**Kick-off: greeter and guide robot for the school entrance**

Our vocational school wants a robot that stands at the entrance, notices a visitor, gives the guild greeting with its right hand on its chest, and asks where they want to go. It then answers by voice and screen, points the way with either arm, and leads them along the line already laid on the corridor floors. We need one a year at most.

**Building and use**
- Doorways are 850 mm clear. Its standing place is 700 mm deep.
- It crosses sills up to 10 mm and ramps of 1 in 12, at 0.4 m/s or more.
- Overall height is under 1.7 m, with the screen's centre between 1.2 and 1.6 m.
- Each hand reaches at least 450 mm from its shoulder. The hands carry nothing.
- It runs four hours on 12 V, to suit our chargers.
- It weighs 45 kg at most, so that two people can lift it.
- Staff must be able to roll it away without power. It needs a stop button within easy reach.

**Pupils will handle it.** It must take these without damage or falling over:
- 100 N sideways on a hand
- 200 N down on the tip of a shoulder
- 80 N pushing back on the face

Fingers must be kept out of its machinery.

**Given items**
- The speech software runs on a phone of 188 x 90 x 9 mm, charged by USB.
- The robot wears the guild's wool sash, 190 mm wide, at its waist.

**Who builds it**
Our own metalwork and electronics shop, with teachers and pupils. It can't make moulds or press tools. The welders are learners, so expect anything they weld to be up to 2 mm out.

---

**Staying upright**

The push on the face sets the footprint. I expect the middle of the head at about 1,426 mm, so 80 N there gives 114 N m. At 45 kg (441 N) the weight needs a lever of 259 mm to resist it. The base must therefore be nearly as large as doorway and standing place allow, with the battery low.

Two driven wheels and one castor would be the simplest layout. With the castor 275 mm behind the axle and the weight a third of the way back, the forward lever is 92 mm, and the robot falls forward at about 28 N. I put the two 125 mm wheels in the middle and a castor near each corner, 254 mm to each side, 248 ahead and 275 behind. The robot then also turns on the spot.

Six rigid contacts don't suit these floors. Driving forward, the castors touch 236 mm ahead and 287 behind the axle. At the foot of a 1 in 12 ramp the wheels would hang 236 x 287 / 523 / 12 = 10.8 mm in the air. So each wheel sits on a trailing arm with a coil spring, pivoted 176 mm ahead of the axle and free to swing 4 degrees each way, which is 12.3 mm at the wheel.

The pivot lies ahead on purpose. It is 72.5 mm above the floor, so forward drive presses the wheels down. I estimate 160 N to pull a pair of castors over a 10 mm sill, or 160 x 0.0625 / 2 = 5.0 N m per wheel. The springs give about 113 N on each wheel and the drive adds 160 x 72.5 / 176 = 66 N in all, so the tyres need a friction of 160 / 292 = 0.55. In reverse the same geometry unloads them, so along the corridors the controller turns the robot on the spot and never reverses it.

Worm gear motors give 2 N m rated and 6 peak. The parts come to about 501 N, so the ramp asks 501 / 12 plus about 10 N of rolling drag, or 1.6 N m each. At 76 rpm the speed is 0.5 m/s. The worms hold the robot without a brake, but nobody can push it either. Two wing knobs at the back therefore turn cranks past top centre under the arms, which hold the wheels about 8 mm off the floor while the robot rolls on its castors.

**Frame and skin**

The chassis is 20 mm square tube on a laser-cut tray. One 40 mm square column of 1.5 mm wall carries the upper body. The face push gives 80 x 1.36 = 109 N m at its foot, about 40 MPa in S235.

A moulded body would need large moulds for one robot. Folded sheet needs none, so base, skirt and head are six-sided and the torso has two more creases in each flank. Each is made in a front and a rear half. Skirt and torso are 0.91 mm steel, the base covers 1.52 mm steel, and the head 1.52 mm aluminium.

Learners' welds can't meet shells directly. The holes in posts and decks for the covers' screws are drilled through a template after welding, with a shim chosen for each post. The skirt hangers float 4 mm under their bolts, and the waist screws sit in slots that the sash hides.

The shoulder plates overhang the torso. With 200 N near the tip, 78 mm beyond where the torso's wall carries the plate, 15.6 N m acts on a section about 195 x 1.9 mm: 130 MPa. S355 yields at 355.

**An arm that reaches the chest**

The arm lines are 470 mm apart, and shoulder and elbow alone leave the hand 235 mm from the middle. A twist in the upper arm solves that: with the elbow at 108 degrees and the twist at 70, the fingertips come in by 270 x sin 108 x sin 70 = 241 mm.

- **Shoulder.** I estimate an arm at 1.1 kg with its centre 180 mm out, so 1.9 N m when level. A bus servo gives 1.4 N m directly, which isn't enough. Through 18 and 38 teeth at 95 % it gives 2.8.
- **Elbow.** The forearm needs about 0.3 N m. A servo at the elbow would add weight and take its lead through 180 degrees of twist. I keep it in the torso, driving a crank and push rod. The elbow then has 0.5 N m when straight and 0.4 at the worst twist.
- **Twist.** A 2 N m gear motor inside the upper arm drives through a coupling that slips at 2.5 N m, so a pupil's pull can't overload its gears. The angle sensor sits behind the coupling and loses nothing in a slip.
- **Neck.** I allow 1.5 kg of head, centred 110 mm above the tilt axis and 30 mm ahead. At 20 degrees that asks 0.97 N m of the servo's 1.4.

The 100 N pull acts 451 mm below the shoulder, so 45 N m. The two 6002 bearings stand 39 mm apart and see 1.2 kN each, against a static rating of 2.85. In the twist joint the lower 6801 sees 100 x 282 / 32 = 880 N, against a static rating of roughly 0.9 to 1.04 kN, depending on its maker. Beside its pin the elbow tongue keeps a section modulus of about 73 mm³, and 20.8 N m there gives 285 MPa. That is past the 276 MPa yield of 6061, so the tongue is 7075, as is the stem.

**Making single pieces**

Sheet is laser-cut and folded; housings, hubs and shafts are milled or turned from bar, tube and plate. Arm tubes, hands, neck post and yoke are printed in PETG, because their stresses are low and printing needs no tooling. A motor cup of aluminium carries the upper arm, and its printed tube is only a cover. Motors, servos, bearings, castors, wheels, rod ends and electronic modules are bought. The gears sit inside the torso, with a printed guard over the elbow's pair behind the arm notch.

**Leads, assembly and service**

The boards stand on a tray behind the column, above the battery. The loom runs up beside the column through grommets. Each twist lead passes through the shoulder shaft's 9 mm bore, which clears its 7 mm plug. Two stop buttons in series, one on the back and one on the front, each drop the power relay.

The frame is welded, drilled and coated first. Drive arms and shoulder units are built on the bench, then the column, battery, boards and arms go on, and the shells close round them. A vented hatch in the rear skirt reaches battery, fuses and the shells' plugs.

**Check against the brief**

- Doorway: met, 732 mm wide. Depth: met, 613 mm over sensor and knobs.
- Height: met, 1.5 m. Screen centre: met, 1,443 mm.
- Reach: met, 514 mm. Hand on chest: it reaches the middle of the body, a few centimetres in front of the chest; touching it is to be tested. Speed: met, 0.5 m/s.
- Ramp: met as drawn, 10.8 mm of 12.3 mm travel, but missed if the castor plates are welded 2 mm too high or the frame under them sags as much, as only 1.5 mm is spare. The travel must grow. Sill: to be tested. The line sensor clears it by only 2 mm.
- Shoulder load: met by calculation for the plate; the thin torso sheet under it is to be tested. Tipping: met, 200 x 0.034 = 7 N m against 501 x 0.231 = 116.
- Hand load: missed. With the arm hanging, a pull on the palm leaves the 6801 bearing as little as 2 %, and one at the fingertips gives 100 x 345 / 32 = 1,080 N, past its rating. The twist needs stronger bearings or a longer span. To be tested with the elbow bent, when the pull lands on the twist's stop pin. Missed with the arm held level: the weight then acts 231 mm inside the tip line, and the robot tips sideways at 501 x 231 / 1,200 = 96 N. With the forearm then bent upright the palm is 1,401 mm up, and 83 N tips it.
- Face push: missed at the top edge of the face, and the margin is only 1 N at its middle. The parts add up to about 51 kg (501 N). With the castors turned inward and the springs leaning the body to its stops, it tips at 501 x 233 / 1,442 = 81 N. At the face's top edge it is missed: 77 N is enough. A push from behind is borne only to about 77 N. The castors must therefore move outward all round and the upper body come down, until at 45 kg the robot stands these pushes and the pull on a hand at its highest with a clear margin. Doorway and standing place leave 118 and 87 mm, less room to steer, with the hoods over the rear castors moving out too, and the screen may sink by 243 mm, but ramps then ask for still more wheel travel. Damage to the neck isn't ruled out yet: 80 x 0.111 = 8.9 N m is twice the tilt servo's stall torque and forces the head onto its printed stop lugs. Lugs, yoke and servo have to be worked out for that, and for 14.6 N m at the top edge.
- Mass: missed, 51 kg against 45. At 45 kg and the same centre of mass it would tip at about 71 N, so the base must grow before the weight comes down. Skirt, base covers and castor hoods must then be aluminium, which dents sooner, with clinch nuts in place of the skirt's weld nuts, since steel can't be welded to it; the new total has to be added up.
- Four hours: to be tested. With 80 % of 18 Ah usable, the average must stay under 3.6 A.
- Noticing visitors, voice and following the line: to be tested. Sensors, microphone and speakers are in the model, the controller's software isn't.
- Moving without power: met on a level floor, but missed at sills and ramps: the lifted wheels would catch on a 10 mm sill, and on the crest of a ramp, which asks 10.8 mm like its foot. The cranks must lift them clear of both with the castors in their new places, and the arms' travel must grow enough for that too. Phone, 12 V and sash: met. Stop button: met, with one at 690 mm on the back and, as nobody in front can reach that, one at 650 mm on the front, below the sash. The sash must cover neither once the body is lower.
- Fingers: missed. The gears are covered, but crank and push rod are open. The crank keeps 25 mm from lid and shoulder plate. Crank and rod need a loose sleeve of strong cloth from torso to forearm, since the bent forearm would strike a stiff cover near the elbow. Its cut and its fastening at both ends have to be worked out. Whether the cloth catches, or lets a finger be squeezed through it, is to be tested at every twist and bend. The neck is open too: its stop lugs close on the post, so it needs a cloth collar from lid to head.

The rear castors swivel through arches and stand up to 22 mm out of the cover. I accepted that for the lever they give, but bare they could catch a toe. So a folded steel hood, welded to the rear cover, reaches 29 mm out over each and down to the cover's edge. It clears the swivelling castor by 4 mm, which is all used up if hood and castor plate are each welded 2 mm out, so the hood must be wider.

The changes that the check still asks for, to castors and hoods, upper body, mass, wheel travel and lift, twist bearings, arm sleeves, neck and neck collar, aren't in the model below. I won't release it for building until all of them are drawn in.

design.py (build123d, millimetres) builds the pieces and their assembly, and ends with product, the parts list, where each made piece names the folder of its shop programs. Its other words: bodies: what moves as one, the first standing still; joins: how the copies of a body hold; joints: a tree, each at 0 in the pose drawn; stops: copies that meet at the end of a range; loops: pins that close a linkage; couples: gears, screws, belts and cables; rolls: how it runs on the floor; springs: their two ends; cables: drawn only; order: each copy with the way it comes from, and how far; show: about six seconds of the product at work; along: threaded on before the wire is fixed; yearly: how many are made in a year; spec: the ratings, loads, sizes and flows of such a product; drives: what moves each axis; tools: tool points with their payload. Part 1 of 5:

FILE: design.py
"""A school greeter and guide robot. X is to its left, Y to its back, Z up."""

import functools
from math import acos, asin, atan2, cos, degrees, exp, hypot, pi, radians, sin, tan

from build123d import *


# Stock sheet: 20, 16, 14 and 11 gauge, and 3/16 and 1/4 inch plate
SKIN_T, COVER_T, PLATE_T, LINK_T, MOUNT_T, FOOT_T = 0.91, 1.52, 1.9, 3.04, 4.76, 6.35
K_FACTOR = 0.38
SEAM = 0.5  # each half shell stops this far short of the middle
CORNER_GAP = 0.3  # between two flanges that meet at a box corner
CLEAR = {3: 3.4, 4: 4.5, 5: 5.5, 6: 6.6, 8: 9, 10: 10.5}
PITCH = {3: 0.5, 4: 0.7, 5: 0.8, 6: 1, 8: 1.25, 10: 1.5}
TAP_DRILL = {3: 2.5, 4: 3.3, 5: 4.2, 6: 5, 8: 6.8, 10: 8.5}
CLINCH_HOLE, WELD_NUT_HOLE = {3: 4.2, 4: 5.4}, 6
WELD_NUTS = {4: (WELD_NUT_HOLE, 9, 3.5), 6: (8, 11, 5)}  # DIN 929: hole, across flats, height
E_CLIP = (6, 0.75, 0.7, 12)  # DIN 6799: groove, its width, the clip's thickness and outside
BEARINGS = {"6801": (12, 21, 5, 14.9), "6002": (15, 32, 9, 20.4), "6805": (25, 37, 7, 28.8)}  # bore, outside, width, inner ring
CIRCLIPS = {"6801": (11.5, 1.1, 1), "6805": (23.9, 1.3, 1.2)}  # DIN 471 beside that bearing: groove, its width, the clip's thickness
LEAD_IN = 0.5
EDGE_BREAK = 0.2  # on the cut edges of sheet that a hand meets; made by the programs and not drawn
PRESS, BEARING_PRESS = 0.02, 0.01  # how much smaller a seat is than its pin or bush, and than its ball bearing
RUN = 0.04  # a sintered bush is sold oversize, and has an H7 bore once pressed into an H7 seat; its journal is ground this much smaller
SIDES = (1, -1)  # left, right: copy 1 of a pair is the left one

PAN_POSE = -9
PITCH_POSE = {1: 12, -1: 0}
ELBOW_POSE = {1: 12, -1: 0}

# Base. Each six-sided plan is half the width at the seam, half the width at the front, half the depth.
BASE_PLAN = (366, 330, 290)
BASE_Z0, BASE_Z1 = 25, 149
POST_X, POST_SCREW_Z = 300, (51, 127)
SHIM_T, SHIM_END = LINK_T, 8  # between post and cover: cut from the gauge, 0 to 6 thick, that fills the gap on the welded chassis
DECK_SCREWS = ((211, 198), (286, 121), (327, 40))
LINE_SCREW_X, LINE_SCREW_Z = 91, 50
SENSOR_HOLE, SENSOR_Z = 18.5, (105, 342, 1192)  # M18 x 1 barrels in base, skirt and chest
BUTTON_HOLE, BUTTON_Z = 12.2, 65
LINE_BAR, LINE_FOOT_Z, LINE_BAR_SCREW_X = (200, 20, 10), 22, 70
LINE_BAR_Y = -BASE_PLAN[2] + 17

# Chassis and wheel drives
WHEEL_D, WHEEL_W, TRACK = 125, 32, 500
AXLE_Z = WHEEL_D / 2
PILLOW_H, PILLOW_BOLTS, PILLOW_FOOT, PILLOW_X, PILLOW_COLLAR = 22, 63, 6, (172, 223), (22, -11.5)  # KP002
TRAY_Z, TRAY_T = 40.5, PLATE_T
TUBE, TUBE_WALL, TUBE_R, POST_THREAD = 20, 1.5, 3, 12
CRUSH_SLEEVES = {6: (6.4, 10, TUBE), 8: (8.4, 12, TUBE)}  # where a bolt passes through a tube
RAIL_Z = TRAY_Z + TUBE
POST_Y = BASE_PLAN[2] - COVER_T - SHIM_T - TUBE / 2
DECK_Z = BASE_Z1 - COVER_T - PLATE_T
CROSS_Y = (78, 176)
CROSS_L, RAIL_L, POST_L = 2 * POST_X - TUBE, 2 * POST_Y - TUBE, DECK_Z - TRAY_Z
MOTOR_X, MOTOR_PCD = 105, 50.8  # the three M6 bosses of a wiper motor
COUPLING_X, COUPLING_L = 116, 38
AXLE_D, AXLE_X, AXLE_L, AXLE_THREAD = 15, 138, 127.5, 16
KEY_W, KEY_SUNK, AXLE_KEYS = 5, 3, ((9, 14), (112, 25))  # DIN 6885 A: middle along the axle, length
CASTOR_D, CASTOR_TRAIL, CASTOR_STEM_L = 50, 12, 20
CASTOR_X, CASTOR_FRONT, CASTOR_REAR = 254, 248, 275  # the front pair swivels just inside the cover, the rear pair through arches in it
CASTOR_TONGUE, CASTOR_POST_GAP = (36, 15), 3  # the plate's width at the stem and its reach past it, and its room for the post's weld
CASTOR_ARCH, CASTOR_ARCH_R = (82, 48, 44), (3, 6)  # width at the rim and at the top, and height; corner radii at the rim and at the top
CASTOR_HOOD = (80, 29, 72, 16)  # over each arch: its width, its reach out of the cover, the level of its roof, and the height of the flange on the cover
# The castors are rigid, and carry a little over half the weight. Each wheel drive hangs on a trailing arm, whose spring loads the wheel with 113 N and lets it rise or drop 12 mm.
SWING, PIVOT_Y, PIVOT_RISE, PIVOT_R = 4, -CROSS_Y[1], 12, 9
PIVOT_Z, PIVOT_D, PIVOT_BUSH, PIVOT_FLANGE = RAIL_Z + PIVOT_RISE, 8, (11, 8), (14, 1.5)
PIVOT_PIN_X, PIVOT_PIN_L, PIVOT_FLOAT, BUSH_PLAY, LUG_PLAY = 98, 131, 3, 0.2, 0.4  # clips at the outer lug locate pin and arm; the inner bush floats
DRIVE_ARM_X, DRIVE_ARM_Y, DRIVE_ARM_Z = 222, 44, AXLE_Z + PILLOW_H + LINK_T
SPRING_X, SPRING_WIRE, SPRING_D, SPRING_COILS, SPRING_L, SPRING_FREE = 200, 3.2, 28, 9, 50, 70
SPRING_POST_D, SPRING_GUIDE_D, SPRING_SEAT, SPRING_POST_THREAD, SPRING_SLOT = 13, 20, (30, 4), 21, (19, 15)
# A knob behind the base turns a crank past top centre under each arm. That holds its wheel 8 mm off the floor, and the robot rolls on its castors.
LIFT_X, LIFT_Y, LIFT_D, LIFT_L, LIFT_LUG_PLAY, LIFT_HOLE = 117, 70, 8, 235, 0.4, 14
LIFT_THROW, LIFT_TIP_R, LIFT_CRANK_IN, LIFT_PIN = 20, 5, 2, (5, 40)
KNOB, KNOB_BORE_L, KNOB_SCREW_IN, KNOB_FLAT, KNOB_FLAT_W = (18, 16, 50), 12, 6, 1, 6.35  # the hub's diameter and length, and the span of its wings
BATTERY, BATTERY_Y = (181, 77, 167), sum(CROSS_Y) / 2  # 12 V 18 Ah block
POLE_XY, POLE_D, POLE_H, POLE_CAP_BORE = (72, 26), 12, 8, 11.6
STRAP_W, STRAP_SCREW_X, STRAP_ROD_L, PAD_T, PAD_SQUEEZE = 30, 108, 190, 3, 0.5

# Skirt, torso and lid
SKIRT_PLAN, WAIST_Z = (286, 147, 206), 830
WAIST_PLAN = tuple(size / 2 for size in SKIRT_PLAN)
TORSO_PLAN, TORSO_Z = (191, 168, 108), 1248
FACET_W = (110, 8)  # the slanted facet of the torso, at the waist and at the top
NOTCH_DROP, NOTCH_W = 100, 60
WING_TIP, WING_ROOT = 276, 80
SKIRT_FLANGE, SKIRT_BOLT_IN, SKIRT_BOLTS = 30, 18, ((-70,), (-70, 70), (70,))  # along each wall
WAIST_TAB, WAIST_SCREW_DROP, WAIST_SCREWS = 26, 16, ((0,), (-35, 35), (0,))
WAIST_FLOAT, WAIST_SLOT_W = 3, 5.5  # the skirt stops this far short of the waist, and slots let each shell lie as much higher or lower
HANGER_BOLT_XY, HANGER_HOLE, HANGER_GAP, HANGER_NOTCH = (76, 42), 14, 5, (140, 54)  # each hanger floats 4 mm every way under the torso's seat
WIDE_WASHER = (6.4, 24, 2)
LID_SCREW_X, WING_SCREW_X, LID_SCREW_Y = 50, 140, 96
PANEL_HOLE, STOP_Z, SWITCH_Z, CHARGE_HOLE, CHARGE_Z = 22.3, 690, 610, 16.2, 545
FRONT_STOP_Z = 650  # the sash hangs lower in front
LAP_W, LAP_SCREW_IN = 20, 10  # the front halves lap inside the rear ones
SKIRT_LAP_Z, SKIRT_LAP_SCREW_Z, TORSO_LAP_Z, TORSO_LAP_SCREW_Z = (160, 800), (200, 355, 510, 665), (900, 1140), (950, 1110)
HATCH_Z, HATCH_H, HATCH_W, HATCH_LAP, HATCH_VENT = 180, 325, (238, 170), 16, (40, 4)
SASH_TOP, SASH_BOTTOM = (887, 0.03, -0.05), (737, 0.12, 0.2)  # height, slope in x, slope in y

# Column and board tray
COLUMN, COLUMN_WALL = 40, 1.5
COLUMN_Z = RAIL_Z + FOOT_T
FOOT_BOLT_X, FOOT_WAIST = 30, (56, 100)  # the waist lets the wheel motors out
LOOM_HOLE, LOOM_XY = 24, (48, 0)
BOARD_TRAY_W, BOARD_TRAY_Z, BOARD_BOLT_IN, BOARD_PILOT = 240, (250, 560), (9, 12), 3.3
TIE_BAR, TIE_PITCH = (132, 32), 16
CARD, CARD_Z, CARD_HOLES, CARD_LIFT = (130, 100, 1.6), 480, (120, 90), 10
DRIVER_XZ, DRIVER_HOLES, DRIVER_LIFT = (85, 298), 40, 30
BUS_BOARD, BUS_X, BUS_HOLES = (44, 110, 1.6), 92, (34, 100)
BUS_PLUGS = {  # x and y on the bus board
    **{name: (12, 36 - 12 * k) for k, name in enumerate(("tilt", "pan", "left shoulder", "left elbow", "right shoulder", "right elbow"))},
    "data": (12, -37), "6 V": (-9, -38)}
MODULES = {  # x, z, screw spacing, height, depth, angle
    "servo converter": (76, 378, 64, 58, 18, 0), "logic converter": (-76, 378, 54, 44, 14, 0), "relay": (0, 395, 56, 32, 28, 0),
    "battery guard": (0, 357, 56, 30, 16, 0), "fuse block": (0, 312, 76, 46, 22, 0), "drive fuse block": (-BUS_X, CARD_Z, 66, 40, 22, 90)}
CARD_PLUGS = {  # x and y on the card, whose x points to the robot's right
    "line bar": (-44, 41), "button": (-30, 41), "head": (-10, 41), "chest sensor": (10, 41), "base sensor": (28, 41), "skirt sensor": (42, 41),
    "left twist": (-58, 14), "right twist": (58, 14), "stop": (-58, -14), "charger": (58, -14), "front stop": (-37, 20),
    "left wheel": (-49, -41), "left driver": (-33, -41), "bus": (-19, -41), "supply": (-9, -41),
    "relay": (3, -41), "5 V": (17, -41), "right driver": (33, -41), "right wheel": (49, -41)}
MODULE_FLANGE = 3

# Standard-size servo, from the underside of its tabs
SERVO_BODY, SERVO_SUNK, SERVO_TAB, SERVO_OFFSET, SERVO_HOLES = (40, 20, 40), 28, 2.5, 10, (48, 10)
SERVO_SOCKET_X, SERVO_SOCKET = 22, (6, 15, 4)  # two keyed 3-pin sockets in its underside
HORN_D, HORN_Z, HORN_T, HORN_PCD, HORN_PILOT, HORN_ACCESS = 20, 18.5, 2.5, 14, 1.5, 8

# Shoulder unit
SHOULDER_Y, SHOULDER_Z = -40, 1194
HOUSING_X, HOUSING_T = 106, 20
HOUSING_BOX, HOUSING_HEEL = (-28, 97, -72, 42), 84  # about the shoulder axis: front, back, bottom, top; the back of its foot
HOUSING_FEET, BRIDGE_SCREW_Y, HOUSING_THREAD, SERVO_THREAD = (-8, 68), 16, 12, 9
SERVO_WINDOW = (41, 23, 3.5)
BEAM_Z = SHOULDER_Z + HOUSING_BOX[2]
MODULE, TEETH, BACKLASH, GEAR_W = 1.5, 28, 0.12, 12  # the elbow's two equal gears
MESH = MODULE * TEETH
GEAR_D = MODULE * (TEETH + 2)
PINION_TEETH = 18  # the shoulder's pair has the same centres
PITCH_TEETH = 2 * TEETH - PINION_TEETH
GEAR_LIFT = HORN_Z - HORN_PILOT  # from the housing's face to the gears
CARTRIDGE_X, CARTRIDGE_L, CARTRIDGE_D, CARTRIDGE_BORE, CARTRIDGE_FLANGE, CARTRIDGE_PRESS = 90, 48, 38, 28, (44, 3), 0.04
GUARD_R, GUARD_WALL, GUARD_H, GUARD_BOSS, GUARD_SCREW_XY = GEAR_D / 2 + 2, 2, 34, 9, ((30, -21), (22, -62))
SHAFT_D, SHAFT_BORE, SHAFT_X, SHAFT_L, FLAT = BEARINGS["6002"][0], 9, 62, 164.5, 0.5
SHAFT_SEAT_L, JOURNAL_D = CARTRIDGE_X + CARTRIDGE_L - SHAFT_X, SHAFT_D - RUN  # h6 as far as the outer bearing, and a running fit beyond
DOG_SCREWS, HUB_SCREW_L = {6: (4, 3, 8, 5), 8: (5.5, 4, 10, 6)}, 20  # DIN 561: the point's diameter and length, the head's flats and height
SHAFT_DOG, STEM_DOG = 8, 6  # their threads; the points stand in cross holes, and those in the shaft carry a lifted arm onto its stop
(SHAFT_DOG_D, SHAFT_DOG_L), (STEM_DOG_D, STEM_DOG_L) = DOG_SCREWS[SHAFT_DOG][:2], DOG_SCREWS[STEM_DOG][:2]
GEAR_HUB_D, GEAR_HUB_L, GEAR_NOSE_D = 40, 14, 20
GEAR_PIN, GEAR_PIN_REACH, SHOULDER_STOP_ANGLE = (8, 40), 48, 95  # a hardened dowel in the gear's hub meets the neck bridge, and stops the raised arm
GEAR_NOSE_L = GEAR_LIFT - (HOUSING_X - CARTRIDGE_X)
GEAR_SCREW_Z = GEAR_NOSE_L + GEAR_W + GEAR_HUB_L / 2
BUSH, BUSH_SEAT = (SHAFT_D, 18, 15), 10
SLEEVE_D, SLEEVE_BORE, SLEEVE_END, SLEEVE_PLAY, CRANK_PCD, CRANK_THREAD = 31, 16, 183, 0.4, 24.5, 7
SLEEVE_X = HOUSING_X + HOUSING_T + GEAR_LIFT
SLEEVE_L = SLEEVE_END - SLEEVE_X
STOP_YZ, STOP_BAR_D, STOP_BAR_L, STOP_SPIGOT, STOP_BAR_THREADS = (46, 1168), 20, 69, (16, 39), (22, 11)
STOP_L, STOP_WEB = 47, 3
TWIST_SOCKET = (10, 11)  # from its screws to its mouths, and its height

# Arms, from the shoulder point
ARM_X, UPPER_L, FORE_L = 235, 244, 270
HUB_D, HUB_IN, HUB_OUT, HUB_STEP, HUB_BOSS_D, HUB_BORE_END = 40, 20, 14, (24, 31), 18, 2  # the step's diameter, and how far inward it reaches
HUB_SCREW_IN, STEM_SCREW_DROP = 14, 13  # the upper screw stands beside the stem's seat, not over it
HUB_REACH = ARM_X - (SLEEVE_END + BUSH[2] - BUSH_SEAT) - SLEEVE_PLAY
STEM_D, STEM_L = 16, 32
STEM_BORE, STEM_RISE, STEM_SEAT, STEM_SLOT = 10, 14, 35, (5.6, 3)  # it runs on past the shoulder axis; the lead's slot, and how far under the axis its end is centred
STEM_PLUG_L, STEM_HOLLOW_L, STEM_THREAD = 28, 17, 7.5
ARM_D, ARM_BORE, PLUG_D, LIP_D, LIP_T, PLUG_HOLLOW, HAND_PLUG_L = 46, 40, 39.7, 44, 1, 30, 12
ELBOW_GAP, WRIST_DROP, TUBE_SCREW_IN = 40, 185, 6
UPPER_TUBE_L = UPPER_L - STEM_L - ELBOW_GAP - 2 * LIP_T
FORE_TUBE_L = WRIST_DROP - ELBOW_GAP - 2 * LIP_T
TWIST_SPAN, TWIST_PCD, TWIST_PILOT, TWIST_BORE, TWIST_THREAD, TWIST_MOTOR_L = 32, 26, (21, 2), 19, 6.5, 70
TWIST_L = TWIST_SPAN + BEARINGS["6801"][2]
STOP_PIN, STOP_SLOT_W, TWIST_STOP_Z, TWIST_STOP_ANGLE = (5, 24), 6.35, 15, 93  # a hardened dowel in a cross slot
TWIST_SHAFT_D, TWIST_SHAFT_L, SLIP_D, SLIP_L, SLIP_CLAMP_IN, STUB_D, STUB_L = 6, 21, 30, 30, 5, 8, 20
ANGLE_SENSOR, ANGLE_FOOT, ANGLE_PCD, ANGLE_THREAD = (21, 3.5, 9), (6.5, 4), 27, 7.5  # its body's diameter, underside and top; its feet's width and height
ANGLE_RELIEF = 19  # between its feet: the room that DIN 471 gives the lugs of a 12 x 1 circlip
CUP_Z, CUP_BORE, CUP_FLOOR, CUP_END, CUP_ROOM, CUP_SCREW_IN, CUP_ACCESS, CUP_PIN_HOLE = 22, 34, 62, 4, 33, 5, 8, 3.2
CUP_L = UPPER_TUBE_L + LIP_T - CUP_Z
CUP_GROOVE, CUP_LEAD_Z = (4, 1.4), (21, 110)  # the sensor's lead goes out, along the groove and in again
CLIP_Z = ELBOW_GAP + TWIST_L
TONGUE_W, TONGUE_FLAT, SPIGOT_L = 8, 22, 40
SLIP_Z = CLIP_Z + ANGLE_SENSOR[2] + 1
FORK_D, FORK_END, FORK_SLOT, FORK_CHEEK, FORK_BODY, FORK_TAPER = 26, 14, 8.2, 6, 30, 5
FORK_BACK, FORK_DROP, FORK_PLUG_L, FORK_HOLLOW_L = 8.4, 16, 50, 46  # the slot's back wall, and the centre of its round end
ELBOW_PIN, ELBOW_BUSH, LEVER_SCREW_Z = (8 - RUN, 24), (10, 8), (10, -25)
FORK_FLAT = FORK_SLOT / 2 + FORK_CHEEK
CRANK_R, CRANK_D, CRANK_T, LEVER_R, LEVER_T = 22, 56, MOUNT_T, 17, MOUNT_T  # the crank and its eye stay 25 mm from the lid and the shoulder plate all the way round
LEVER_ANGLE = -68  # above forward, with the arm hanging straight: the rod ends 16 below the elbow and 40 beside it, so that it clears the tube in twist
BALL_D, BALL_NECK, BALL_W, EYE_D, EYE_W, EYE_L, SHANK_D, SWIVEL_L = 9.5, 6, 11, 14, 5, 22, 7.6, 12  # M4 rod ends
LEVER_SPACER, ROD_D, ROD_SPAN, ROD_L, ROD_THREAD = (4.2, 12, 20), 5, 247, 208, 13  # the span is from ball to ball, seen from the side
HAND_T, HAND_W, WRIST_W, PALM_L, FINGER_W = 16, 50, 26, 45, 11
FINGER_SHORT = (6, 0, 3, 12)  # how much each finger falls short of the longest, from the thumb's side

# Neck
BRIDGE_W, BRIDGE_T, BRIDGE_BORE, BRIDGE_LID_X, BRIDGE_CBORE = 50, 12, 33, 121, (10, 5.5)
BRIDGE_L, BRIDGE_Z = 2 * (HOUSING_X + HOUSING_T), TORSO_Z - BRIDGE_T
PAN_BRACKET_X, PAN_SCREW_X, PAN_SCREW_Y = 46, 58, 10
NECK_HOUSING_D, NECK_HOUSING_L, NECK_HOUSING_BORE, NECK_HOUSING_FLANGE, NECK_HOUSING_PCD, NECK_HOUSING_SPIGOT = 43, 22, 30, (60, 4), 52, 3
PAN_STOP_DROP, PAN_STOP_ANGLE = 9.5, 65
SPINDLE_D, SPINDLE_COLLAR, SPINDLE_FLANGE, SPINDLE_DROP, SPINDLE_SLOT = 25, (28.5, 3), (60, 5), 32, (10.05, 6.5)
PAN_DOG, PAN_FLOAT = (24, 10, 5), 1
PAN_Z = BRIDGE_Z - SPINDLE_DROP - PAN_FLOAT - HORN_Z
NECK_Z = TORSO_Z + SPINDLE_COLLAR[1] + SPINDLE_FLANGE[1]
NECK_SCREWS, NECK_FOOT, NECK_W, NECK_D, NECK_TOP, NECK_RIB_X = 36, 5, 52, 26, 1336, 11.5
TILT_Z, CHEEK_X, CHEEK_T, CHEEK_R, CHEEK_ROOT, SPOKE_W = 1315, 27, 5, 14, 40, 44
TILT_STOP_ANGLE, LUG_FACE, LUG_TIP, YOKE_RIB = 25, (10, 23), 5, 3  # the lugs' faces span these heights over the tilt axis
YOKE_D, YOKE_T, RING_D, RING_BORE, RING_T, RING_PCD = 72, 10, 160, 116, 4, 138
LID_HOLE, LID_WINDOW, GROMMET_XY, GROMMET_HOLE = 64, 55, (46, 40), 20

# Head
HEAD_Z0, HEAD_Z1 = 1355, 1497
HEAD_PLAN, HEAD_BACK_PLAN = (135, 127, 112), (135, 86, 82)
HEAD_FLANGE, FLOOR_SCREW_X, ROOF_SCREW_X, HEAD_SCREW_IN = 18, 68, 50, 10
WINDOW, WINDOW_Z, MIC_Z = (178, 80, 9), 1443, 1380
PHONE, CRADLE_STUDS, GASKET_T, SCREEN_PAD_T = (188, 90, 9), (208, 60), 1, 3
CRADLE_DEPTH, CRADLE_WALL = 11.8, 2.4
KEY_X, KEY_NOTCH, KEY_HOLE = -20, (-38, 64), 5  # the phone's power key; middle and width of the notch over its keys
EAR, EAR_T, EAR_Y, EAR_Z, EAR_SCREWS = 66, 15, -50, 1437, 54
SPEAKER_D, EAR_RING = 50, (55, 6)
AMP_XY, AMP_HOLES, AMP_LIFT, AMP_SOCKETS = (98, -50), 32, 8, (20, 24, 9)

UP, DOWN, FRONT, BACK = Vector(0, 0, 1), Vector(0, 0, -1), Vector(0, -1, 0), Vector(0, 1, 0)
ON_FACE = (Align.CENTER, Align.CENTER, Align.MIN)
UNDER_FACE = (Align.CENTER, Align.CENTER, Align.MAX)
FLIP, HALF_TURN = Rot(180, 0, 0), Rot(0, 0, 180)


# ---------------------------------------------------------------- modelling aids


def at(point, z_dir=UP, x_dir=None):
    """The place at a point, with its z along z_dir."""
    return Plane(origin=point, x_dir=x_dir, z_dir=z_dir).location


def grid(dx, dy, z=0):
    return [Pos(sx * dx / 2, sy * dy / 2, z) for sx in SIDES for sy in SIDES]


def circle(pcd, count, z=0, start=0):
    return [Rot(0, 0, start + 360 * k / count) * Pos(pcd / 2, 0, z) for k in range(count)]


def radial(d, z, angles):
    """Places on a cylinder about z that look outward."""
    return [Rot(0, 0, angle) * at((d / 2, 0, z), (1, 0, 0), UP) for angle in angles]


def lifted(places, z):
    return [place * Pos(0, 0, z) for place in places]


def behind(places, depth):
    """The same places on the far side of a wall, looking the other way."""
    return [place * Pos(0, 0, -depth) * FLIP for place in places]


def holes(places, d, depth=8):
    with Locations(*places):
        Hole(d / 2, depth)


def drilled(places, d, depth):
    """Blind holes that end in the drill's point."""
    with Locations(*places):
        Cylinder(d / 2, depth, align=UNDER_FACE, mode=Mode.SUBTRACT)
    with Locations(*lifted(places, -depth)):
        Cone(0, d / 2, 0.3 * d, align=UNDER_FACE, mode=Mode.SUBTRACT)


def tapped(places, d, depth):
    """Blind threads, drilled three pitches deeper."""
    drilled(places, TAP_DRILL[d], depth + 3 * PITCH[d])
    with Locations(*places):
        Cylinder(d / 2, depth, align=UNDER_FACE, mode=Mode.SUBTRACT)


def slots(places, width, travel, depth=8):
    """Slots that lie along each place's y."""
    with BuildSketch(*[Plane(place) for place in places]) as outline:
        SlotCenterToCenter(travel, width, rotation=90)
    extrude(outline.sketch, depth, both=True, mode=Mode.SUBTRACT)


def grooved(d, starts):
    """Points of a half section that rises along a shaft, past the grooves of E-clips."""
    groove, wide = E_CLIP[:2]
    return [point for z in starts for point in ((d, z), (groove, z), (groove, z + wide), (d, z + wide))]


def turned(*profile):
    """Revolves a half section, given as (diameter, z), about z."""
    with BuildSketch(Plane.XZ.rotated((0, 0, 30))) as section:
        Polygon(*[(d / 2, z) for d, z in profile], align=None)
    revolve(section.sketch, Axis.Z)


def wrapped(*circles):
    """The outline of a band drawn round circles, each a centre and a radius, listed anticlockwise."""
    touches = []
    for (a, r), (b, s) in zip(circles, circles[1:] + circles[:1]):
        span = Vector(b) - Vector(a)
        out = span.normalized().rotate(Axis.Z, -degrees(acos((r - s) / span.length)))
        touches += [Vector(a) + out * r, Vector(b) + out * s]
    with BuildSketch() as outline:
        with BuildLine():
            for k in range(0, len(touches), 2):
                line = Line(touches[k], touches[k + 1])
                TangentArc(touches[k + 1], touches[(k + 2) % len(touches)], tangent=line % 1)
        make_face()
    return outline.sketch


def teeth(count=TEETH):
    """Involute spur gear outline, 20 degrees, with a tooth on x."""
    r = MODULE * count / 2
    base, tip, root = r * cos(radians(20)), r + MODULE, r - 1.25 * MODULE

    def flank(radius):
        roll = acos(min(base / radius, 1))
        return (pi * MODULE / 2 - BACKLASH) / (2 * r) + tan(radians(20)) - radians(20) - tan(roll) + roll

    side = [(root, flank(base) + 0.022), (base, flank(base)), (r, flank(r)), (tip, flank(tip))]
    with BuildSketch() as outline:
        with BuildLine():
            for k in range(count):
                a, b, c, d, e, f, g, h, i = (
                    (radius * cos(2 * pi * n / count + way * half), radius * sin(2 * pi * n / count + way * half))
                    for n, way, rows in ((k, -1, side), (k, 1, side[::-1]), (k + 1, -1, side[:1])) for radius, half in rows)
                Line(a, b)
                ThreePointArc(b, c, d)
                Line(d, e)
                ThreePointArc(e, f, g)
                Polyline(g, h, i)
        make_face()
    return outline.sketch


def crossings(lines):
    """Corners of the flat polygon whose sides lie on these lines, each a point and a direction."""
    return [p + u * ((q - p).cross(v).dot(u.cross(v)) / u.cross(v).length ** 2) for (p, u), (q, v) in zip(lines[-1:] + lines, lines)]


def sides_of(corners):
    return [(a, (b - a).normalized()) for a, b in zip(corners, corners[1:] + corners[:1])]


def shrunk(corners, normal, insets):
    return crossings([(a + normal.cross(u) * inset, u) for (a, u), inset in zip(sides_of(corners), insets)])


class Sheet:
    """Folded sheet metal. Each panel is given by the corners of its outer face; the inside radius of a bend is one thickness."""

    def __init__(self, t, normal, corners):
        self.t, self.panels, self.folds = t, [], []
        self.add_panel(Vector(normal).normalized(), corners)

    def add_panel(self, normal, corners):
        corners = [Vector(c) for c in corners]
        if sum((a.cross(b) for a, b in zip(corners, corners[1:] + corners[:1])), Vector()).dot(normal) < 0:
            corners.reverse()
        self.panels.append((normal, corners, [0] * len(corners)))
        return len(self.panels) - 1

    def side(self, panel, *points):
        return next(k for k, (a, u) in enumerate(sides_of(self.panels[panel][1])) if all((Vector(p) - a).cross(u).length < 1e-4 for p in points))

    def fold(self, parent, *corners):
        """Adds a panel whose first two corners lie on a side of its parent."""
        normal, outline, _ = self.panels[parent]
        start, along = sides_of(outline)[self.side(parent, *corners[:2])]
        out, away = along.cross(normal), Vector(corners[2]) - start
        angle = atan2(-away.dot(normal), away.dot(out))
        child = self.add_panel(normal * cos(angle) + out * sin(angle), corners)
        joined = [(panel, self.side(panel, *corners[:2])) for panel in (parent, child)]
        for panel, side in joined:
            self.panels[panel][2][side] = (2 if angle > 0 else 1) * self.t * tan(abs(angle) / 2)
        self.folds.append((joined, along, angle))
        return child

    def flange(self, parent, a, b, way, length, inset=0):
        """Adds a square flange on the side from a to b, inset at both ends."""
        a, b, reach = Vector(a), Vector(b), Vector(way).normalized() * length
        a, b = a + (b - a).normalized() * inset, b - (b - a).normalized() * inset
        return self.fold(parent, a, b, b + reach, a + reach)

    def flat_part(self, panel):
        normal, corners, setbacks = self.panels[panel]
        return shrunk(corners, normal, setbacks)

    def bends(self):
        """For each bend: parent, child, the ends of its tangent line on the parent, its axis and its angle."""
        for joined, along, angle in self.folds:
            ends = [(self.flat_part(panel) * 2)[side:side + 2] for panel, side in joined]
            spans = [[(p - ends[0][0]).dot(along) for p in pair] for pair in ends]
            a, b = (ends[0][0] + along * s for s in (max(map(min, spans)), min(map(max, spans))))
            normal = self.panels[joined[0][0]][0]
            axis = Axis(a - normal * 2 * self.t, along) if angle > 0 else Axis(a + normal * self.t, -along)
            yield joined[0][0], joined[1][0], a, b, axis, degrees(angle)

    def build(self):
        for k, (normal, _, _) in enumerate(self.panels):
            extrude(Face(Wire.make_polygon(self.flat_part(k))), self.t, dir=-normal)
        for parent, _, a, b, axis, angle in self.bends():
            through = self.panels[parent][0] * self.t
            revolve(Face(Wire.make_polygon([a, b, b - through, a - through])), axis, abs(angle))


def half_plan(plan, z, seam=0):
    """The front half of a six-sided plan, from the right seam round the front to the left seam."""
    w, f, d = plan
    x = w - (w - f) * seam / d
    return [Vector(-x, -seam, z), Vector(-f, -d, z), Vector(f, -d, z), Vector(x, -seam, z)]


def whole_plan(plan, z, back=None):
    return half_plan(plan, z) + [Vector(-p.X, -p.Y, z) for p in half_plan(back or plan, z)[1:3]]


def wall(a, b, c):
    """The plane of a wall with the level side a to b and the point c: origin between a and b, y up the wall, z outward."""
    normal = (b - a).cross(c - a) * (1 if c.Z > a.Z else -1)
    return Plane((a + b) / 2, b - a, normal)


def on_wall(plane, u, z):
    """The place on a wall, u along it and z above the floor."""
    return plane.location * Pos(u, (z - plane.origin.Z) / plane.y_dir.Z, 0)


def at_height(a, b, z):
    return a + (b - a) * ((z - a.Z) / (b.Z - a.Z))


def off_seam(side):
    """The way into a side wall of a front half, square to its seam."""
    return side.z_dir.cross(side.z_dir.cross(BACK)).normalized()


def lap_bend(side):
    """How far ahead of the middle a side wall is bent, for its lap to lie inside the rear half."""
    return SKIN_T / (2 * -side.z_dir.Y)


def add_lap(sheet, panel, side, edge, heights):
    way = off_seam(side)
    sheet.flange(panel, *[at_height(*edge, z) for z in heights], (way.X, -way.Y, way.Z), LAP_W)


def lap_screws(side, seam, heights):
    return [at(at_height(*seam, z) + off_seam(side) * LAP_SCREW_IN, side.z_dir) for z in heights]


def both_halves(places):
    return places + [HALF_TURN * place for place in places]


# ---------------------------------------------------------------- base cover, skirt and torso

WAIST, SKIRT_FOOT, TORSO_TOP = half_plan(WAIST_PLAN, WAIST_Z), half_plan(SKIRT_PLAN, BASE_Z1), half_plan(TORSO_PLAN, TORSO_Z)
SKIRT_WALLS = [wall(WAIST[k], WAIST[k + 1], SKIRT_FOOT[k]) for k in range(3)]
TORSO_WALLS = [wall(WAIST[k], WAIST[k + 1], TORSO_TOP[max(k, 1)]) for k in range(3)]
SKIRT_WAIST_SCREWS = [on_wall(w, u, WAIST_Z - WAIST_SCREW_DROP) for w, row in zip(SKIRT_WALLS, WAIST_SCREWS) for u in row]
TORSO_WAIST_SCREWS = [on_wall(w, u, WAIST_Z + WAIST_SCREW_DROP) for w, row in zip(TORSO_WALLS, WAIST_SCREWS) for u in row]
SKIRT_FOOT_BOLTS = [at((a + b) / 2, UP, b - a) * Pos(u, SKIRT_BOLT_IN) for a, b, row in zip(SKIRT_FOOT, SKIRT_FOOT[1:], SKIRT_BOLTS) for u in row]
COVER_FACE_SCREWS = [at((s * POST_X, -BASE_PLAN[2], z), FRONT) for s in SIDES for z in POST_SCREW_Z]
COVER_TOP_SCREWS = [Pos(s * x, -y, BASE_Z1) for s in SIDES for x, y in DECK_SCREWS]
LINE_SCREWS = [at((s * LINE_SCREW_X, -BASE_PLAN[2], LINE_SCREW_Z), FRONT) for s in SIDES]
SENSORS = [at((0, -BASE_PLAN[2], SENSOR_Z[0]), FRONT, (1, 0, 0)), on_wall(SKIRT_WALLS[1], 0, SENSOR_Z[1]), on_wall(TORSO_WALLS[1], 0, SENSOR_Z[2])]
BUTTON = at((0, -BASE_PLAN[2], BUTTON_Z), FRONT, (1, 0, 0))
REAR_PANEL = [on_wall(SKIRT_WALLS[1], 0, z) for z in (STOP_Z, SWITCH_Z, CHARGE_Z)]
FRONT_STOP = on_wall(SKIRT_WALLS[1], 0, FRONT_STOP_Z)
SKIRT_LAP_SCREWS = [p for side, k in ((SKIRT_WALLS[0], 0), (SKIRT_WALLS[2], 3)) for p in lap_screws(side, (SKIRT_FOOT[k], WAIST[k]), SKIRT_LAP_SCREW_Z)]
HATCH = on_wall(SKIRT_WALLS[1], 0, HATCH_Z)
HATCH_VENT_FIELDS, HATCH_VENT_PITCH = [Pos(0, y) for y in (35, HATCH_H - 35)], (HATCH_VENT[0] + 8, 3 * HATCH_VENT[1])
HATCH_SCREWS = [Pos(s * (HATCH_W[0] + (HATCH_W[1] - HATCH_W[0]) * f + HATCH_LAP) / 2, HATCH_H * f) for s in SIDES for f in (0.05, 0.5, 0.95)]
LID_SCREWS = grid(2 * LID_SCREW_X, 2 * LID_SCREW_Y, TORSO_Z)
WING_SCREWS = grid(2 * WING_SCREW_X, 2 * LID_SCREW_Y, TORSO_Z)
BRIDGE_LID_SCREWS = [Pos(s * BRIDGE_LID_X, 0, TORSO_Z) for s in SIDES]


def cover_sheet():
    rim = half_plan(BASE_PLAN, BASE_Z1, SEAM)
    opening = shrunk(half_plan(SKIRT_PLAN, BASE_Z1, SEAM), UP, [SKIRT_FLANGE] * 3 + [0])
    sheet = Sheet(COVER_T, UP, rim + opening[::-1])
    sheet.flange(0, rim[1], rim[2], DOWN, BASE_Z1 - BASE_Z0)
    for corner, seam in ((rim[1], rim[0]), (rim[2], rim[3])):
        sheet.flange(0, corner + (seam - corner).normalized() * (COVER_T + CORNER_GAP), seam, DOWN, BASE_Z1 - BASE_Z0)
    return sheet


@functools.cache
def cover_half():
    with BuildPart() as cover:
        cover_sheet().build()
        holes(COVER_FACE_SCREWS + COVER_TOP_SCREWS, CLEAR[4])
        holes(SKIRT_FOOT_BOLTS, CLEAR[5])
    return cover.part


def make_front_cover():
    with BuildPart() as cover:
        add(cover_half())
        holes(SENSORS[:1], SENSOR_HOLE)
        holes([BUTTON], BUTTON_HOLE)
        holes(LINE_SCREWS, CLEAR[4])
    return cover.part


def make_rear_cover():  # a turned copy of the front half, with holes for the wheel lifts and arches for the castors
    wide, narrow, high = CASTOR_ARCH
    with BuildPart() as cover:
        add(cover_half())
        holes([at((s * LIFT_X, -BASE_PLAN[2], PIVOT_Z), FRONT) for s in SIDES], LIFT_HOLE)
        with BuildSketch(*[Plane(at((s * CASTOR_X, -BASE_PLAN[2], BASE_Z0), FRONT, (1, 0, 0))) for s in SIDES]):
            Polygon((-wide / 2, 0), (wide / 2, 0), (narrow / 2, high), (-narrow / 2, high), align=None)
        extrude(amount=-COVER_T, mode=Mode.SUBTRACT)
        corners = cover.edges(Select.LAST).filter_by(Axis.Y).group_by(Axis.Z)
        for row, radius in zip(corners, CASTOR_ARCH_R):
            fillet(row, radius)
    return cover.part


def castor_hood_sheet():
    """Drawn in front of the middle, like the cover that it is welded to."""
    wide, out, top, rim = CASTOR_HOOD
    x, face, foot = wide / 2, -BASE_PLAN[2] - out, -BASE_PLAN[2] - COVER_T
    sheet = Sheet(COVER_T, FRONT, [(-x, face, BASE_Z0), (x, face, BASE_Z0), (x, face, top), (-x, face, top)])
    roof = sheet.flange(0, (-x, face, top), (x, face, top), BACK, out - COVER_T)
    sheet.flange(roof, (-x, foot, top), (x, foot, top), UP, rim)
    for s in SIDES:
        sheet.flange(0, (s * x, face, BASE_Z0), (s * x, face, top - COVER_T - CORNER_GAP), BACK, out - CORNER_GAP)
    return sheet


def make_castor_hood():
    """Keeps toes off a rear castor."""
    with BuildPart() as hood:
        castor_hood_sheet().build()
    return hood.part


def skirt_sheet(laps):
    seam = lap_bend(SKIRT_WALLS[0]) if laps else SEAM
    foot = half_plan(SKIRT_PLAN, BASE_Z1, seam)
    top = [at_height(a, b, WAIST_Z - WAIST_FLOAT) for a, b in zip(foot, half_plan(WAIST_PLAN, WAIST_Z, seam))]
    sheet = Sheet(SKIN_T, SKIRT_WALLS[1].z_dir, [foot[1], foot[2], top[2], top[1]])
    panels = [sheet.fold(0, foot[1], top[1], top[0], foot[0]), 0, sheet.fold(0, foot[2], top[2], top[3], foot[3])]
    for panel, a, b, row in zip(panels, SKIRT_FOOT, SKIRT_FOOT[1:], SKIRT_BOLTS):
        ends = [(a + b) / 2 + (b - a).normalized() * u for u in (min(row) - SKIRT_FLANGE / 2, max(row) + SKIRT_FLANGE / 2)]
        sheet.flange(panel, *ends, UP.cross(b - a), SKIRT_FLANGE)
    if laps:
        for side, k in ((0, 0), (2, 3)):
            add_lap(sheet, panels[side], SKIRT_WALLS[side], (foot[k], top[k]), SKIRT_LAP_Z)
    return sheet


def skirt_half(laps):
    with BuildPart() as skirt:
        skirt_sheet(laps).build()
        slots(SKIRT_WAIST_SCREWS, WAIST_SLOT_W, 2 * WAIST_FLOAT)
        holes(SKIRT_FOOT_BOLTS, CLEAR[5])
    return skirt.part


def make_front_skirt():
    with BuildPart() as skirt:
        add(skirt_half(True))
        holes(SENSORS[1:2], SENSOR_HOLE)
        holes([FRONT_STOP], PANEL_HOLE)
        holes([HALF_TURN * p for p in SKIRT_LAP_SCREWS], WELD_NUT_HOLE)
    return skirt.part


def hatch_outline(grow):
    low, high = (w / 2 + grow for w in HATCH_W)
    with BuildSketch() as outline:
        Polygon((-low, -grow), (low, -grow), (high, HATCH_H + grow), (-high, HATCH_H + grow), align=None)
        fillet(outline.vertices(), 8)
    return outline.sketch


def make_rear_skirt():
    with BuildPart() as skirt:
        add(skirt_half(False))
        holes(REAR_PANEL[:2], PANEL_HOLE)  # 22 mm panel devices
        holes(REAR_PANEL[2:], CHARGE_HOLE)  # GX16 socket
        holes(SKIRT_LAP_SCREWS, CLEAR[4])
        extrude(HATCH * hatch_outline(0), -SKIN_T, mode=Mode.SUBTRACT)  # to the fuses, the card, the panel's plugs and the battery
        holes([HATCH * p for p in HATCH_SCREWS], WELD_NUT_HOLE)
    return skirt.part


def make_hatch():
    with BuildPart() as hatch:
        extrude(hatch_outline(HATCH_LAP), SKIN_T)
        with BuildSketch():  # vents for the battery and the converters
            with Locations(*HATCH_VENT_FIELDS):
                with GridLocations(*HATCH_VENT_PITCH, 3, 3):
                    SlotOverall(*HATCH_VENT)
        extrude(amount=SKIN_T, mode=Mode.SUBTRACT)
        holes(HATCH_SCREWS, CLEAR[4])
    return hatch.part


def torso_side(s, seam=SEAM):
    """One side of a torso half: front corner, crease and seam, each at the waist and at the top."""
    low, high = (Vector(s * p[2].X, p[2].Y, p[2].Z) for p in (WAIST, TORSO_TOP))
    high -= (high - low).normalized() * SEAM
    way = (Vector(s * WAIST_PLAN[0], 0, WAIST_Z) - low).normalized()
    crease = low + way * FACET_W[0], high + way * FACET_W[1]
    back = Vector(s * TORSO_PLAN[0], 0, high.Z) - crease[1]
    return (low, high), crease, [p + back * ((-seam - p.Y) / back.Y) for p in crease]


def flank(s):
    _, crease, seam = torso_side(s)
    return wall(*(crease[1], seam[1])[::s], crease[0])


TORSO_LAP_SCREWS = [p for s in SIDES for p in lap_screws(flank(s), torso_side(s, 0)[2], TORSO_LAP_SCREW_Z)]


def torso_sheet(laps):
    sheet = Sheet(SKIN_T, TORSO_WALLS[1].z_dir, [WAIST[1], WAIST[2], TORSO_TOP[2], TORSO_TOP[1]])
    for s in SIDES:
        corner, crease, seam = torso_side(s, lap_bend(flank(s)) if laps else SEAM)
        facet = sheet.fold(0, *corner, *crease[::-1])
        side = sheet.fold(facet, *crease, *seam[::-1])
        if laps:
            add_lap(sheet, side, flank(s), seam, TORSO_LAP_Z)
    sheet.flange(0, TORSO_TOP[1], TORSO_TOP[2], BACK, 22, inset=18)
    return sheet


def torso_half(laps):
    with BuildPart() as torso:
        torso_sheet(laps).build()
        for s in SIDES:
            with BuildSketch(Plane(torso_side(s)[2][1], flank(s).x_dir, flank(s).z_dir)):
                RectangleRounded(2 * NOTCH_W, 2 * NOTCH_DROP, 10)
            extrude(amount=3, both=True, mode=Mode.SUBTRACT)
        slots(TORSO_WAIST_SCREWS, WAIST_SLOT_W, 2 * WAIST_FLOAT)
        holes(LID_SCREWS + WING_SCREWS, WELD_NUT_HOLE)
    return torso.part


def make_front_torso():
    with BuildPart() as torso:
        add(torso_half(True))
        holes(SENSORS[2:], SENSOR_HOLE)
        holes([HALF_TURN * p for p in TORSO_LAP_SCREWS], WELD_NUT_HOLE)
    return torso.part


def make_rear_torso():  # shaped like the front half
    with BuildPart() as torso:
        add(torso_half(False))
        holes(TORSO_LAP_SCREWS, CLEAR[4])
    return torso.part

def make_lid():
    with BuildPart() as lid:
        with BuildSketch():
            Polygon(*[(p.X, p.Y) for p in whole_plan((TORSO_PLAN[0] + 4, TORSO_PLAN[1] + 2, TORSO_PLAN[2]), 0)], align=None)
            Circle(LID_HOLE / 2, mode=Mode.SUBTRACT)
            with Locations(GROMMET_XY):
                Circle(GROMMET_HOLE / 2, mode=Mode.SUBTRACT)
            with GridLocations(2 * BRIDGE_LID_X, BRIDGE_W + LID_WINDOW, 2, 2):  # under the shoulder plates
                RectangleRounded(LID_WINDOW, LID_WINDOW, 10, mode=Mode.SUBTRACT)
        extrude(amount=COVER_T)
        holes([Pos(0, 0, -TORSO_Z) * p for p in LID_SCREWS + WING_SCREWS + BRIDGE_LID_SCREWS], CLEAR[4])
    return lid.part


def make_shoulder_plate():
    _, corner, depth = TORSO_PLAN
    with BuildPart() as plate:
        with BuildSketch() as outline:
            Polygon((WING_ROOT, -depth), (corner, -depth), (WING_TIP + 1, 0), (corner, depth), (WING_ROOT, depth), align=None)
            fillet(outline.vertices(), 3)
        extrude(amount=PLATE_T)
        holes([Pos(0, 0, -TORSO_Z) * p for p in WING_SCREWS[:2] + BRIDGE_LID_SCREWS[:1]], CLEAR[4])
    return plate.part


def girth(z):
    """The body's outline at a height near the waist: its ten corners, anticlockwise from the left front one."""
    if z >= WAIST_Z:
        rows = [at_height(a, b, z) for a, b in torso_side(1)]
    else:
        size = 1 + (WAIST_Z - z) / (WAIST_Z - BASE_Z1)
        rows = [p * size for p in (WAIST[2], torso_side(1)[1][0], WAIST[3])]
    half = [(rows[0].X, rows[0].Y), (rows[1].X, rows[1].Y), (rows[2].X, 0), (rows[1].X, -rows[1].Y), (rows[0].X, -rows[0].Y)]
    return [Vector(x, y, z) for x, y in half] + [Vector(-x, -y, z) for x, y in half]


def make_sash():
    """A woven sash, wound round the waist in slanting folds."""
    levels, stations = 19, [(k + turn, f) for turn in (0, 5) for k, row in ((0, (0, 0.2, 0.5, 0.8)), (2, (0,)), (3, (0.2, 0.5, 0.8)), (4, (0, 0.2, 0.5, 0.8))) for f in row]
    stations = stations[10:] + stations[:10]  # it begins and ends at the back

    def point(level, k, f):
        v, z = level / (levels - 1), WAIST_Z
        height, dx, dy = (top + (bottom - top) * v for top, bottom in zip(SASH_TOP, SASH_BOTTOM))
        for _ in range(3):
            ring = girth(z)
            p = ring[k] + (ring[(k + 1) % 10] - ring[k]) * f
            z = height + dx * p.X + dy * p.Y
        fold = sin(pi * v) ** 0.5 * (1 + sin((p.Z + 0.4 * p.X * p.Y / WAIST_PLAN[2]) / 7))
        p += Vector(p.X, p.Y, 0).normalized() * (4.5 + 1.5 * sin(pi * v) + 2.8 * fold + 4 * exp(-((z - WAIST_Z) / 22) ** 2))
        return p.X, p.Y, height + dx * p.X + dy * p.Y

    def lining(z, room):
        return Wire.make_polygon([p + Vector(p.X, p.Y, 0).normalized() * room for k, p in enumerate(girth(z))])

    with BuildPart() as sash:
        add(Solid.make_loft([Wire([Edge.make_spline([point(level, *s) for s in stations], periodic=True, parameters=list(range(len(stations) + 1)))]) for level in range(levels)]))
        add(Solid.make_loft([lining(z, room) for z, room in ((670, 0), (795, 0), (805, 2.8), (WAIST_Z - 1, 4), (855, 2.8), (865, 0), (920, 0))], True), mode=Mode.SUBTRACT)
    return sash.part


# ---------------------------------------------------------------- neck and head, drawn looking straight ahead

HEAD_RIM_Z = HEAD_Z0 + COVER_T
FACE = at((0, -HEAD_PLAN[2], 0), FRONT, (1, 0, 0))
SCREEN, MICROPHONE = FACE * Pos(0, WINDOW_Z), FACE * Pos(0, MIC_Z)
CRADLE_STUD_PLACES = [SCREEN * p for p in grid(*CRADLE_STUDS)]
HEAD_RIM = half_plan(HEAD_PLAN, HEAD_RIM_Z, SEAM)
CHEEKS = {s: wall(a, b, a + UP) for s, a, b in ((1, *HEAD_RIM[2:]), (-1, *HEAD_RIM[:2]))}
EARS = [on_wall(CHEEKS[s], s * (EAR_Y - CHEEKS[s].origin.Y), EAR_Z) for s in SIDES]
EAR_SCREW_PLACES = [ear * p for ear in EARS for p in grid(EAR_SCREWS, EAR_SCREWS)]
FLOOR_SCREWS = [at((s * FLOOR_SCREW_X, y, HEAD_Z0), DOWN) for y in (HEAD_SCREW_IN - HEAD_PLAN[2], HEAD_BACK_PLAN[2] - HEAD_SCREW_IN) for s in SIDES]
ROOF_SCREWS = [Pos(s * ROOF_SCREW_X, HEAD_BACK_PLAN[2] - HEAD_SCREW_IN, HEAD_Z1) for s in SIDES]
RING_SCREWS = circle(RING_PCD, 4, start=45)
AMP_POSTS = [Pos(side * AMP_XY[0], AMP_XY[1] + s * AMP_HOLES / 2, 0) for side in SIDES for s in SIDES]  # the amplifier's, then the USB hub's
PHONE_Y = COVER_T + 0.7 * GASKET_T + PHONE[2] / 2 - HEAD_PLAN[2]
KEY_POKE = Pos(KEY_X, PHONE_Y, HEAD_Z1)
HORN_SCREWS = circle(HORN_PCD, 4, start=45)
SERVO_SCREWS = [Pos(SERVO_OFFSET, 0) * p for p in grid(*SERVO_HOLES)]
TILT_SERVO = at((CHEEK_X - HORN_Z, 0, TILT_Z - NECK_Z), (1, 0, 0), DOWN)  # in the neck post
TILT_HORN = at((CHEEK_X + CHEEK_T, 0, 0), (1, 0, 0), DOWN)  # on the yoke


def head_front_sheet():
    low, high = HEAD_RIM, half_plan(HEAD_PLAN, HEAD_Z1)
    sheet = Sheet(COVER_T, FRONT, [low[1], low[2], high[2], high[1]])
    roof = whole_plan(HEAD_PLAN, HEAD_Z1, HEAD_BACK_PLAN)
    sheet.fold(0, *roof[1:], roof[0])
    rise = UP * (HEAD_Z1 - HEAD_RIM_Z - COVER_T - CORNER_GAP)
    for corner, seam in ((low[1], low[0]), (low[2], low[3])):
        sheet.fold(0, corner, corner + rise, seam + rise, seam)
    sheet.flange(0, low[1], low[2], BACK, HEAD_FLANGE, inset=25)
    return sheet


def make_head_front():
    with BuildPart() as front:
        head_front_sheet().build()
        with BuildSketch(Plane(SCREEN)):
            RectangleRounded(*WINDOW)
        extrude(amount=-COVER_T, mode=Mode.SUBTRACT)
        holes([MICROPHONE], BUTTON_HOLE)
        holes(CRADLE_STUD_PLACES, 3)  # flush studs
        holes(EAR_SCREW_PLACES + ROOF_SCREWS, CLEAR[3])
        holes(EARS, 12)  # for the speaker leads
        holes([KEY_POKE], KEY_HOLE, COVER_T)  # a pen reaches the phone's power key
        holes(FLOOR_SCREWS[:2], CLINCH_HOLE[3])
    return front.part


def head_back_sheet():
    low, high = ([Vector(p.X, -p.Y, z) for p in half_plan(HEAD_BACK_PLAN, z, SEAM)] for z in (HEAD_RIM_Z, HEAD_Z1 - COVER_T))
    sheet = Sheet(COVER_T, BACK, [low[1], low[2], high[2], high[1]])
    for corner, seam in ((1, 0), (2, 3)):
        sheet.fold(0, low[corner], high[corner], high[seam], low[seam])
    for rim in (low, high):
        sheet.flange(0, rim[1], rim[2], FRONT, HEAD_FLANGE, inset=11)
    return sheet


def make_head_back():
    with BuildPart() as back:
        head_back_sheet().build()
        holes(FLOOR_SCREWS[2:] + ROOF_SCREWS, CLINCH_HOLE[3])
    return back.part


def make_head_floor():
    with BuildPart() as floor:
        with BuildSketch():
            Polygon(*[(p.X, p.Y) for p in whole_plan(HEAD_PLAN, 0, HEAD_BACK_PLAN)], align=None)
            Circle(RING_BORE / 2, mode=Mode.SUBTRACT)
        extrude(amount=COVER_T)
        holes([Pos(0, 0, -HEAD_Z0) * p for p in FLOOR_SCREWS], CLEAR[3])
        holes(RING_SCREWS + AMP_POSTS, CLINCH_HOLE[3])
    return floor.part


def make_ear():
    with BuildPart() as ear:
        with BuildSketch():
            RectangleRounded(EAR, EAR, 3)
        extrude(amount=EAR_T)
        chamfer(ear.faces().sort_by(Axis.Z)[-1].edges(), 1)
        holes([Pos(0, 0, EAR_T)], SPEAKER_D - 5, EAR_T)
        holes([Pos(0, 0, EAR_T)], SPEAKER_D + 0.6, 4)  # seat of the speaker's rim and of the ring
        holes(grid(EAR_SCREWS, EAR_SCREWS), 2.3, 11)
    return ear.part


def make_ear_ring():
    """Guards the speaker and holds its rim down."""
    d, high = EAR_RING
    with BuildPart() as ring:
        turned((d - 14, -2), (SPEAKER_D + 0.3, -2), (SPEAKER_D + 0.3, 0), (d, 0), (d, high - 3), (d - 6, high), (d - 14, high))
        with Locations((0, 0, high)):
            Cylinder(13, 2.4, align=UNDER_FACE)
            for angle in (45, 135):
                Box(d - 10, 2.4, 2.4, rotation=(0, 0, angle), align=UNDER_FACE)
    return ring.part


def make_screen_cradle():
    w, h, _ = PHONE
    with BuildPart() as cradle:
        with BuildSketch():
            RectangleRounded(w + 0.6 + 2 * CRADLE_WALL, h + 0.6 + 2 * CRADLE_WALL, 10)
            with Locations(*[(0, s * CRADLE_STUDS[1] / 2) for s in SIDES]):
                SlotCenterToCenter(CRADLE_STUDS[0], 12)
        extrude(amount=-CRADLE_DEPTH - CRADLE_WALL)
        with BuildSketch():
            RectangleRounded(w + 0.6, h + 0.6, 8.3)
        extrude(amount=-CRADLE_DEPTH, mode=Mode.SUBTRACT)
        with BuildSketch():
            with GridLocations(84, 1, 2, 1):
                RectangleRounded(68, 52, 8)
        extrude(amount=-20, mode=Mode.SUBTRACT)
        with Locations((-w / 2, 0, 0)):  # room for the USB plug
            Box(12, 16, CRADLE_DEPTH, align=UNDER_FACE, mode=Mode.SUBTRACT)
        with Locations((KEY_NOTCH[0], h / 2, 0)):  # and for the keys
            Box(KEY_NOTCH[1], 12, CRADLE_DEPTH, align=UNDER_FACE, mode=Mode.SUBTRACT)
        holes(grid(*CRADLE_STUDS), 3.6, 20)
    return cradle.part


def make_screen_gasket():
    with BuildPart() as gasket:
        with BuildSketch():
            RectangleRounded(*PHONE[:2], 8)
            RectangleRounded(*WINDOW, mode=Mode.SUBTRACT)
        extrude(amount=GASKET_T)
    return gasket.part


def make_screen_pad():
    with BuildPart() as pad:
        with BuildSketch():
            RectangleRounded(PHONE[0] - 8, PHONE[1] - 8, 6)
            RectangleRounded(PHONE[0] - 32, PHONE[1] - 32, 6, mode=Mode.SUBTRACT)
        extrude(amount=SCREEN_PAD_T)
    return pad.part


def make_neck_post():
    top, tilt = NECK_TOP - NECK_Z, TILT_Z - NECK_Z
    with BuildPart() as post:
        with BuildSketch():
            Rectangle(NECK_W, NECK_SCREWS + 10)
        extrude(amount=NECK_FOOT)
        with BuildSketch():
            Rectangle(NECK_W, NECK_D)
            with Locations(*[(s * NECK_RIB_X, y * NECK_D / 2) for s in SIDES for y in SIDES]):
                RegularPolygon(3.2, 4)
        extrude(amount=tilt - 8)
        with BuildSketch(Plane.XY.offset(tilt - 8)):
            Rectangle(NECK_W, NECK_D)
        extrude(amount=top - tilt + 8)
        with BuildSketch(Plane(TILT_SERVO)):  # the servo's body
            with Locations((SERVO_OFFSET, 0)):
                Rectangle(SERVO_BODY[0] + 0.6, SERVO_BODY[1] + 0.6)
        extrude(amount=-SERVO_SUNK - 0.5, mode=Mode.SUBTRACT)
        with BuildSketch(Plane(TILT_SERVO)):  # its tabs
            with Locations((SERVO_OFFSET, 0)):
                Rectangle(SERVO_HOLES[0] + 7, SERVO_BODY[1] + 0.6)
        extrude(amount=HORN_Z, mode=Mode.SUBTRACT)
        holes([TILT_SERVO * p for p in SERVO_SCREWS], 2.3, 10)
        holes([at((-NECK_W / 2, 0, tilt), (-1, 0, 0))], 5)  # insert for the idler screw
        with BuildSketch(Plane.YZ.offset(-NECK_W / 2)):  # window to the servo's sockets, open to the back for the lead
            with Locations(((NECK_D - SERVO_SOCKET[1] - 1) / 4, tilt - SERVO_SOCKET_X)):
                Rectangle((NECK_D + SERVO_SOCKET[1] + 1) / 2, 2 * SERVO_SOCKET[0])
        extrude(amount=NECK_W / 2 + CHEEK_X - HORN_Z - SERVO_SUNK, mode=Mode.SUBTRACT)
        holes(grid(NECK_SCREWS, NECK_SCREWS), CLEAR[3], NECK_FOOT)
    return post.part


def make_neck_yoke():
    """About the tilt axis."""
    top = HEAD_Z0 - TILT_Z
    toe, heel = (Vector(NECK_D / 2, z).rotate(Axis.Z, -TILT_STOP_ANGLE) for z in LUG_FACE)
    with BuildPart() as yoke:
        with BuildSketch(Plane.XY.offset(top)):
            Circle(RING_D / 2)
            Circle(RING_BORE / 2, mode=Mode.SUBTRACT)
            Rectangle(SPOKE_W, RING_PCD)
        extrude(amount=-RING_T)
        with Locations((0, 0, top)):
            Cylinder(YOKE_D / 2, YOKE_T, align=UNDER_FACE)
        with BuildSketch(*[Plane.YZ.offset(x) for x in (CHEEK_X, -CHEEK_X - CHEEK_T)]):
            Circle(CHEEK_R)
            half = [(CHEEK_R, 0), (CHEEK_ROOT / 2, top - YOKE_T), (CHEEK_ROOT / 2, top)]
            Polygon(*half, *[(-y, z) for y, z in half[::-1]], align=None)
        extrude(amount=CHEEK_T)
        with BuildSketch(Plane.YZ):  # stop lugs: each lies flat on the post at its end of the tilt
            Polygon(toe, (toe.X + LUG_TIP, toe.Y), (YOKE_D / 2 + 1, top - YOKE_T), (YOKE_D / 2 + 1, top), (heel.X, top), heel, align=None)
            mirror(about=Plane.YZ)
        extrude(amount=SPOKE_W / 2, both=True)
        with BuildSketch(*[Plane.YZ.offset(s * NECK_RIB_X) for s in SIDES]):  # gussets, in line with the post's ribs
            Polygon((toe.X + LUG_TIP, toe.Y), (toe.X + LUG_TIP + YOKE_RIB, toe.Y), (YOKE_D / 2 + 3 * YOKE_RIB, top), (heel.X + LUG_TIP, top), align=None)
            mirror(about=Plane.YZ)
        extrude(amount=YOKE_RIB / 2, both=True)
        holes([TILT_HORN * p for p in HORN_SCREWS], CLEAR[3], CHEEK_T)
        holes([at((-CHEEK_X - CHEEK_T, 0, 0), (-1, 0, 0))], 5.3, CHEEK_T)
        holes(lifted(RING_SCREWS, top), CLEAR[3])
    return yoke.part


# ---------------------------------------------------------------- arms

TUBE_SCREW_ANGLES, STEM_PLUG_ANGLES = (90, 210, 330), (30, 150, 210, 330)
HUB_SCREW = at((HUB_D / 2, 0, -HUB_SCREW_IN), (1, 0, 0))  # the hub lies along z, its x up
